**Self-holding M8 channel nut for shallow strut channel**

**Who needs it and why**
- Electricians and pipe fitters hang trays, clips and switchgear on strut channel, often overhead or on upright runs.
- They need an M8 thread anywhere along the channel, without drilling. The nut must stay put while they fetch the bracket and bolt.

**What it must fit**
- BS 6946 channel, 41.3 x 21 mm, wall 2.5 mm. Mouth 22.2 mm, inside width 36.3 mm.
- Lips turned in 7 mm. Their edges are 2.5 mm thick, at 24.7 mm centres, 11.1 to 11.5 mm above the floor.
- M8 x 1.25 bolts, in a nut thread of class 6H. The usual bolt is M8 x 20 through a 6 mm fitting.

**Goals**
- Goes in from the open side, at any point, by hand and without tools. Comes out the same way.
- Thumb force to fit: 30 N at most.
- Stays where it is put in an upright channel before the bolt is in.
- Nobody has to hold it while the bolt is tightened.

**Loads, at a bolt torque of 7.5 N m**
- 5 kN pulling out of the channel, with no permanent bending.
- 2 kN along the channel, with no slip.

**Environment**
- Heated, dry buildings. No red rust in 20 years.

**Volume and cost**
- 1,000,000 a year.
- Works cost: EUR 0.15 at most, complete and packed.

**Open**
- Processes and suppliers.

**Design reasoning**

## What the channel and the bolt demand

The nut has to pass a 22.2 mm mouth, then bear on lips 24.7 mm apart. So it goes in lengthwise and turns across. While it turns, nut and holding device share the 11.1 mm between the lips' edges and the floor.

- **Pull-out:** 5 kN, or 2.5 kN on each lip. I size the body for 6 kN, since part of the pull adds to the bolt's preload.
- **Preload:** 7.5 N m / (0.2 x 0.008 m) = 4.7 kN, below the pull-out load.
- **Bolt tip:** 20 - 6 - 7 = 7 mm below the lips' edges. The middle of the space behind the nut must stay open.

## An outline that turns once and then stops

| Outline, 19.5 mm wide | What happens between walls 36.3 mm apart |
| --- | --- |
| Full rectangle, 35 mm long | Diagonal 40.1 mm; jams after about 36 degrees |
| Rectangle short enough to turn, 30.6 mm | Never stops, so the bolt can spin it; no metal is left outside the grooves |
| 35 mm long, two opposite corners cut back | Turns clockwise and stops on the other two corners |

I take the third. Each relieved corner is an arc that cuts 3.5 mm off the long side. The widest sweep on that side is the 35 mm length itself, which clears the walls by 0.65 mm at each end. The full corners, rounded only 0.3 mm, touch the walls at about 94 degrees. Tightening the bolt drives them the same way, so the channel holds the nut. If the corners took the whole torque, each would press with 7.5 N m / 16.3 mm = 460 N.

## Thickness, squeezed from both sides

The body is a short beam between the lips, weakest across the thread. Two legs, each 5.75 mm wide, remain there. Less the dish, countersinks and rounded edges, their section modulus is about 86 mm³. The thread spreads the load round the hole, which leaves a lever of 12.35 - 2.55 = 9.8 mm.

- At 5 kN: 2,500 x 9.8 / 86 = 285 MPa.
- At 6 kN: 342 MPa.

S235 would yield at the brief's load. S355, with at least 355 MPa, is only 4% above the 6 kN figure.

| Bar | Coined to | Result |
| --- | --- | --- |
| 6 mm | 5.9 mm | 285 x (6.9 / 5.9)² = 390 MPa at 5 kN: bends |
| 7 mm | 6.9 mm | 285 MPa; leaves 4.2 mm for the holding device |
| 8 mm | 7.9 mm | Leaves 3.2 mm, less than three 1.1 mm wires |

## Teeth that meet the lips' edges

Two grooves, 25 mm apart, take the lips. Each is 5.6 mm wide at the rim and 1.5 mm deep. Five pointed teeth stand on each wall, 20 in all, staggered between the walls. Their crests slope down from the rim, so a lip meets them at its corners. A lip that lies square to the nut enters 0.8 mm before it touches; at the 94 degree stop it enters about 0.5 mm. The bolt then drives the teeth in.

## Holding the nut up before the bolt arrives

| Device | Why it wins or loses |
| --- | --- |
| None | The nut slides down an upright channel |
| Leaf spring across the back | Blocks the bolt's tip unless pierced; needs a strip tool and a rivet |
| Coil spring round the thread's axis | Leaves a 16.1 mm opening for the bolt; one piece of wire |

The coil spring is 18.3 mm across, of 1.1 mm wire, and stands 17.7 mm above the back when free. The seated nut leaves it roughly 5 mm, and pressing the nut under the lips takes it to 4.2 mm. A tall, soft spring keeps its force steady over that small difference.

With about 1.6 turns working, the rate is 81,500 x 1.1⁴ / (8 x 17.2³ x 1.6) = 1.8 N/mm. Pressing it in takes 13.5 x 1.8 = 24 N, nearer 25 N as the turns close. About 21 N remains when seated.

The coil has 3.2 turns, which would stack four wires, or 4.4 mm, where the ends overlap. The end turn therefore flares out by a wire and nests outside the turn below. Three wires stack to 3.3 mm.

## Joining wire to steel without a third piece

A rivet or clip adds a piece and a feeding station, which EUR 0.15 does not invite. Instead, the spring ends in a straight tail that lies in a slot in the nut's back, 8.6 mm from the axis and tangent to the coil. The wire's top is 0.4 mm below the surface. A notched blade strikes across the slot and folds both rims over the wire as lips 0.4 mm thick. The blade is skewed 20 degrees, so its nearest corner stays 10.1 mm from the axis; the coil's nominal outer radius is 9.15 mm.

## Making a million for EUR 0.15

Twenty seconds of milling at EUR 40 an hour would cost EUR 0.22, before any steel. Coining forms grooves, teeth, dish, countersinks and slot in one blow. Case hardening would add cost and make the back too hard to fold, so the body stays as coined, which also work hardens the teeth.

| Piece | Material | Process | What it asks of the shape |
| --- | --- | --- | --- |
| Nut body | Structural steel S355 | Cropped from flat bar, coined, pierced, tapped, tumbled, zinc plated | Sloping walls, no undercuts, grooves shallow against the bar |
| Spring | Spring steel, hard drawn wire | Coiled on a CNC coiler, stress relieved, zinc plated, baked | One wire size, gradual pitch changes, a tangent tail |

The hole is pierced at 6.9 mm, near the top of the 6H core limits, which gives the stoutest punch. Only 4.75 mm of metal is left to pierce between the countersinks. The hole goes right through, so the tap can run out. The zinc stays thin, so that the thread still gauges. Baking drives hydrogen out of the spring wire.

Bar and wire are bought as stock. There are no bought parts; the bolt comes with the job.

## Assembly

1. Finish and plate both pieces.
2. Lay the body in a nest, grooves down.
3. Lower the spring from above, tail into the slot.
4. Strike the slot's rims down over the tail.
5. Tug the spring, press it once, gauge the thread and pack.

## Check against the brief

| Target | Verdict |
| --- | --- |
| Passes the mouth | Met: 20.3 mm over everything, against 22.2 mm |
| In and out by hand, at any point | Room shown: the spring closes to 3.3 mm in 4.2 mm, and the ends clear the walls by 0.65 mm. Press, quarter turn, release; reverse to remove, once the bolt is out. Whether a thumb can turn it, and free teeth that have bitten, is to be tried |
| Thumb force 30 N | Met by calculation: about 25 N |
| Stays in an upright channel | Met by calculation: 21 N x 0.15 = 3 N of friction against 0.3 N of weight |
| Needs no holding during tightening | To be tested: the corners stop it at 94 degrees, but may dent |
| M8 x 1.25, 6H | Core size met: 6.9 mm, within 6.647 to 6.912 mm; pitch diameter to be gauged after plating |
| M8 x 20 through 6 mm | Met: tip passes the thread and stops 4.1 mm above the floor |
| 5 kN pull-out | Not shown yet: 285 MPa, or 342 MPa at 6 kN, against 355 MPa. The pull's share in the bolt and the preload's scatter must be worked out before release; above 6.2 kN in the bolt, the body needs a stronger steel |
| 2 kN slip at 7.5 N m | To be tested |
| 20 years without red rust | To be tested, above all at the staked mark |
| EUR 0.15 | Not costed; served by coining, no case hardening and no third piece. Steel, wire, each process and packing are still to be priced |

Weak spots, all still open:

- **Torque:** 8.4 N m is the limit. The 25 N m usual for a class 8.8 bolt would bow the nut, and a greased thread raises the preload at any torque. Overhead, a bowed nut can drop its load, so every pack must be printed with the order to tighten to 7.5 N m by torque wrench, never above 8.4 N m, and with no grease on the thread. A fitter who ignores the print can still bow the nut. The buyer must be asked whether torque wrenches can be relied on; if not, the body must be made stronger.
- **Stake:** pressing the spring twists its straight tail, which the folded lips have to grip. That grip is not calculated, and the tug at assembly checks only the pull; the twist has to be worked out, and tried over repeated pressings.
- **Thinner channel:** the nut turns further before it stops, and the lips may miss the teeth. The ratings are meant for 2.5 mm wall only, which the pack must state.
- **Longer bolts:** an M8 x 25 through the same fitting strikes the floor, so the pack must give the bolt's length too.

design.py (build123d, millimetres) builds the pieces and their assembly, and ends with product, the parts list, where each made piece names the folder of its shop programs. Its other words: bodies: what moves as one, the first standing still; joins: how the copies of a body hold; order: each copy with the way it comes from, and how far; stands: false if it is held, hung or bolted down; mounted: what a wall, door or bench holds; set: formed after fitting; part_of: the larger machine; yearly: how many are made in a year; spec: the ratings, loads, sizes and flows of such a product; tools: tool points with their payload.

FILE: design.py
from build123d import *


# Nut body, from low-carbon flat bar, left as coined: gripping face on z = 0, the back with the spring on top.
# The rated 6 kN bend it with 340 MPa between the channel's lips. The bar yields at 355 at the least;
# coining raises that and work hardens the teeth, and the back stays soft enough to be staked.
LENGTH, WIDTH = 35, 19.5  # passes the channel's mouth of 22.2, stops between walls 36.3 apart
BAR_THICK = 7
THICK = BAR_THICK - 0.1  # coined on both faces, to a thickness that the hole's punch bears
RELIEF = 3.5  # two corners are cut back so far, and let the nut turn clockwise
END_LEAN = 7  # degrees; the ends lean in toward the back
EDGE_R, END_R = 0.6, 0.3  # the bar's edges, and those of the cropped ends, whose full corners stop the turn
THREAD, THREAD_PITCH, CORE = 8, 1.25, 6.9  # ISO 261 M8 and its pierced hole, right through
TORQUE = 8.4  # N m on the bolt at most, a preload of 5.3 kN; the rated loads hold at this torque
COUNTERSINK = 8.75  # 90 degrees at both mouths, as on an ISO 4032 M8 nut
DISH_D, DISH_DEPTH = 12.5, 0.3  # leaves 6.6 round the hole; that nut is 6.44 to 6.8 high

# Toothed grooves for the lips of the BS 6946 channel
GROOVE_SPACING, GROOVE_RIM, GROOVE_DEPTH = 25, 5.6, 1.5
GROOVE_FLOOR = 2  # between the teeth
LAND_DROP = 0.5  # the lands outside the grooves stand back from the gripping face
BULGE_R, BULGE = 3.2, 0.25  # metal that coining pushes out beside a groove's end
WIDEST_Z = LAND_DROP + END_R
TEETH, TOOTH_PITCH = 5, 4  # on each wall, staggered
TOOTH_LENGTH, TOOTH_WIDTH, TOOTH_HEIGHT = 3, 2.6, 1.3

# Spring, wound left hand about the thread's axis. Under the channel's lips, 11.1 to 11.5 above its floor,
# it is pressed to 4.2 at the least with 25 N (it stiffens under 3.7), and holds the seated nut with 21 N.
WIRE, COIL_OUTER = 1.1, 18.3
COIL_R = (COIL_OUTER - WIRE) / 2
SEAT, OPEN, CLOSED = 2, 12.5, 1.2  # pitches of the seat turn, the open coil and the end turn
END_FLARE = WIRE  # sets the tip outside the turn below, where it nests when pressed
SEAT_Z, SEAT_CANT, END_CANT = 0.5, 6, 9  # where the seat turn starts above the back; the closed turns' cants, degrees
PITCH_RAMP = [(45, CLOSED + (OPEN - CLOSED) * third / 3, COIL_R) for third in (1, 2)]  # degrees, pitch and radius
COILS = [(SEAT_CANT, [(330, SEAT, COIL_R)]),  # each turn's cant against the one before, and its arcs
         (-SEAT_CANT, [*PITCH_RAMP, (225, OPEN, COIL_R), *PITCH_RAMP[::-1]]),
         (END_CANT, [(240, CLOSED, COIL_R), (90, CLOSED, COIL_R + END_FLARE), (90, CLOSED, COIL_R)])]

# The spring's tail, the slot that seats it on floor and walls, and the stake that shuts it in
SLOT_END, SLOT_RIM = -2.5, 1.6
SLOT_FLOOR, SLOT_DEPTH = 0.9, 1.5
TAIL_TIP, TAIL_KNEE, TAIL_CREST, KNEE_R = 9.5, 4.5, 0.8, 3
TAIL_Z = WIRE / 2 - SLOT_DEPTH
STAKE_AT, STAKE_SKEW = (9.6, 7.5), -20  # a parallel blade, which comes down outside the coil
STAKE_LENGTH, STAKE_WIDTH = 5.4, 2
# A notch in its edge straddles the wire, and folds the slot's rims down onto it as two lips
STAKE_DEPTH, LIP, LIP_GAP = 0.7, 0.4, 0.4
SWELL_R, SWELL = 3.8, 0.2  # the rest of the displaced metal rises round the mark


def make_tooth():
    """A wedge on the groove's floor: its crest falls from the rim at x = 0 to past the middle."""
    with BuildPart() as tooth:
        with BuildSketch(Plane.YZ) as root:
            Polygon((-TOOTH_WIDTH / 2, 0), (0, -TOOTH_HEIGHT), (TOOTH_WIDTH / 2, 0), align=None)
        loft([root.sketch, Vertex(TOOTH_LENGTH, 0, 0)])
    return tooth.part


def make_groove():
    """The room of one groove, between its two rows of teeth."""
    tooth = make_tooth()
    with BuildPart() as groove:
        with BuildSketch(Plane.XZ):
            Polygon((-GROOVE_RIM / 2, 0), (GROOVE_RIM / 2, 0),
                    (GROOVE_FLOOR / 2, GROOVE_DEPTH), (-GROOVE_FLOOR / 2, GROOVE_DEPTH), align=None)
        extrude(amount=WIDTH / 2 + 1, both=True)
        with PolarLocations(0, 2), Locations((-GROOVE_RIM / 2, -TOOTH_PITCH / 4, GROOVE_DEPTH)):
            with GridLocations(0, TOOTH_PITCH, 1, TEETH):
                add(tooth, mode=Mode.SUBTRACT)
    return groove.part


def make_outline():
    """The body in plan, with two full corners as stops and two relieved ones."""
    with BuildSketch() as outline:
        with BuildLine():
            for x, y, relief in ((LENGTH / 2, WIDTH / 2, RELIEF), (-LENGTH / 2, -WIDTH / 2, -RELIEF)):
                Polyline((relief - x, -y), (x, -y), (x, 0))
                TangentArc((x, 0), (x - relief, y), tangent=(0, y))
        make_face()
    return outline.sketch


def make_bulge():
    """Half a flat lens, facing -y."""
    with BuildPart() as bulge:
        with BuildSketch():
            with BuildLine():
                TangentArc((0, -BULGE), (-BULGE_R, 0), tangent=(-1, 0))
                Polyline((-BULGE_R, 0), (0, 0), (0, -BULGE))
            make_face()
        revolve(axis=Axis.Y, revolution_arc=180)
    return bulge.part


def make_coined_body():
    """The body as it leaves the coining die, before its hole is pierced."""
    outline, groove, bulge = make_outline(), make_groove(), make_bulge()
    with BuildPart() as body:
        with BuildSketch(Plane.XY.offset(LAND_DROP)):
            add(outline)
        extrude(amount=THICK - LAND_DROP)
        ends = body.faces().filter_by(lambda f: abs(f.center().X) > GROOVE_SPACING / 2)
        draft(ends, Plane.XY.offset(WIDEST_Z), END_LEAN)
        fillet(body.edges().filter_by(Axis.X).group_by(Axis.Z)[-1], EDGE_R)
        rims = body.edges().filter_by(lambda e: abs(e.center().X) > GROOVE_SPACING / 2 or e.center().Z < WIDEST_Z)
        fillet(rims.filter_by(lambda e: abs(e.center().Y) > 1), END_R)  # all but the ends' tangent lines
        with BuildSketch(Plane.YZ):  # gripping face
            RectangleRounded(WIDTH, THICK / 2, EDGE_R, align=(Align.CENTER, Align.MIN))
        extrude(amount=GROOVE_SPACING / 2, both=True)
        with PolarLocations(GROOVE_SPACING / 2, 2):
            with Locations((0, -WIDTH / 2, WIDEST_Z)):
                add(bulge)
            add(groove, mode=Mode.SUBTRACT)
        with Locations((0, 0, THICK - DISH_DEPTH / 2)):
            Cone(COUNTERSINK / 2, DISH_D / 2, DISH_DEPTH, mode=Mode.SUBTRACT)
        with Locations(Plane.XY, -Plane.XY.offset(THICK - DISH_DEPTH)):
            Cone(COUNTERSINK / 2, CORE / 2, (COUNTERSINK - CORE) / 2, align=None, mode=Mode.SUBTRACT)
        with BuildSketch(Plane.XZ.offset(-SLOT_END)), Locations((COIL_R, THICK)):
            Polygon((-SLOT_RIM / 2, 0), (-SLOT_FLOOR / 2, -SLOT_DEPTH),
                    (SLOT_FLOOR / 2, -SLOT_DEPTH), (SLOT_RIM / 2, 0), align=None)
        extrude(amount=-WIDTH, mode=Mode.SUBTRACT)
    return body.part


def make_lips():
    """The slot's two rims, as the notch of the staking blade leaves them on the wire."""
    with BuildPart() as lips:
        with BuildSketch(Plane.XZ), Locations((COIL_R, THICK + TAIL_Z)):
            Circle(WIRE / 2 + LIP)
            Rectangle(STAKE_LENGTH, WIRE, align=(Align.CENTER, Align.MIN), mode=Mode.INTERSECT)
            Circle(WIRE / 2, mode=Mode.SUBTRACT)
            Rectangle(LIP_GAP, 2 * WIRE, mode=Mode.SUBTRACT)
        extrude(amount=-WIDTH / 2)
        with BuildSketch(), Locations(STAKE_AT):
            Rectangle(STAKE_LENGTH, STAKE_WIDTH, rotation=STAKE_SKEW)
        extrude(amount=THICK, mode=Mode.INTERSECT)
    return lips.part


def make_swell(back):
    """The low mound that staking raises on the back."""
    with BuildPart() as swell:
        extrude(back, amount=SWELL)
        with Locations((*STAKE_AT, THICK)):
            Cone(SWELL_R, 0.75 * SWELL_R, SWELL, align=None, mode=Mode.INTERSECT)
    return swell.part


def make_nut_body(staked=True):
    coined, lips = make_coined_body(), make_lips()
    swell = make_swell(coined.faces().sort_by(Axis.Z)[-1])
    with BuildPart() as body:
        add(coined)
        Hole(THREAD / 2)
        if staked:
            add(swell)
            with BuildSketch(Pos(*STAKE_AT, THICK) * Rot(0, 0, STAKE_SKEW) * Plane.XZ.location):
                Polygon((-STAKE_LENGTH / 2, SWELL), (-STAKE_LENGTH / 2, -STAKE_DEPTH), (0, -STAKE_DEPTH),
                        (STAKE_LENGTH / 2, -SWELL), (STAKE_LENGTH / 2, SWELL), align=None)
            extrude(amount=STAKE_WIDTH / 2, both=True, mode=Mode.SUBTRACT)  # the blade's mark, deepest at the slot
            add(lips)
    return body.part


def make_wire_path(step=15):
    """The spring's centre line: the tail in its slot, a ramp, and the coil, with a point every step degrees."""
    place, points = Pos(COIL_R, 0, SEAT_Z), [(COIL_R, 0, SEAT_Z)]
    for cant, arcs in COILS:
        place *= Rot(0, cant, 0)
        for angle, pitch, radius in arcs:
            for _ in range(angle // step):
                place *= Pos(-radius, 0, pitch * step / 360) * Rot(0, 0, -step) * Pos(radius, 0, 0)
                points.append(place.position)
    with BuildLine() as path:
        FilletPolyline((COIL_R, TAIL_TIP, TAIL_Z), (COIL_R, TAIL_KNEE, TAIL_Z),
                       (COIL_R, TAIL_CREST, SEAT_Z), points[0], radius=KNEE_R)
        Spline(points, tangents=[(0, -1, 0), -place.y_axis.direction], tangent_scalars=[1, 1])
    return path.wire()


def make_spring():
    """Free, with the body's back at z = 0."""
    path = make_wire_path()
    with BuildPart() as spring:
        with BuildSketch(Plane(path @ 0, z_dir=path % 0)):
            Circle(WIRE / 2)
        sweep(path=path)
    return spring.part


if __name__ == "__main__":
    assembly = Compound(children=[
        Location((0, 0, 0)) * make_nut_body(),  # Nut body-1
        Location((0, 0, THICK)) * make_spring(),  # Spring-1
    ])

product = {
    "name": "Short spring channel nut M8",
    "yearly": 1000000,
    "part_of": "strut channel frame, 41 x 21",
    "pieces": {
        "Nut body": {"folder": "nut_body", "material": "structural steel S355", "finish": "zinc steel", "set": True,
                     "threads": [{"male": False, "d": THREAD, "pitch": THREAD_PITCH,
                                  "from": [0, 0, 0], "to": [0, 0, THICK - DISH_DEPTH]}]},
        # Hard drawn wire to EN 10270-1 SH
        "Spring": {"folder": "spring", "material": "spring steel", "finish": "zinc steel"}},
    # The spring gives 13 mm against the channel's floor, and the nut turns 94 degrees in the channel
    "bodies": {"nut": ["Nut body-1", "Spring-1"]},
    "joins": [["Nut body-1", "Spring-1", "stake"]],
    "order": [{"put": ["Nut body-1"]}, {"put": ["Spring-1"], "from": [0, 0, 1], "travel": 10}],
    "stands": False,  # bolted into the channel in use
    "mounted": ["Nut body-1"],  # held at its two grooves only
    "spec": {"mates": [["Nut body-1", "strut nut"], ["Nut body-1", "M8"]],
             "size": [LENGTH, 20.3, 24.6], "grams": 31, "torque_nm": TORQUE,
             # Unbolted, pressed in and turned back a quarter turn before it is pulled out
             "swap": {"pull": [0, 0, -1], "grip": "Nut body-1", "live": False, "tools": True},
             "loads": [{"on": "Nut body-1", "newtons": 6000, "way": [0, 0, -1], "at": [0, 0, THICK / 2]},  # pull-out
                       {"on": "Nut body-1", "newtons": 2400, "way": [0, 1, 0], "at": [0, 0, THICK / 2]}]},  # slip
}
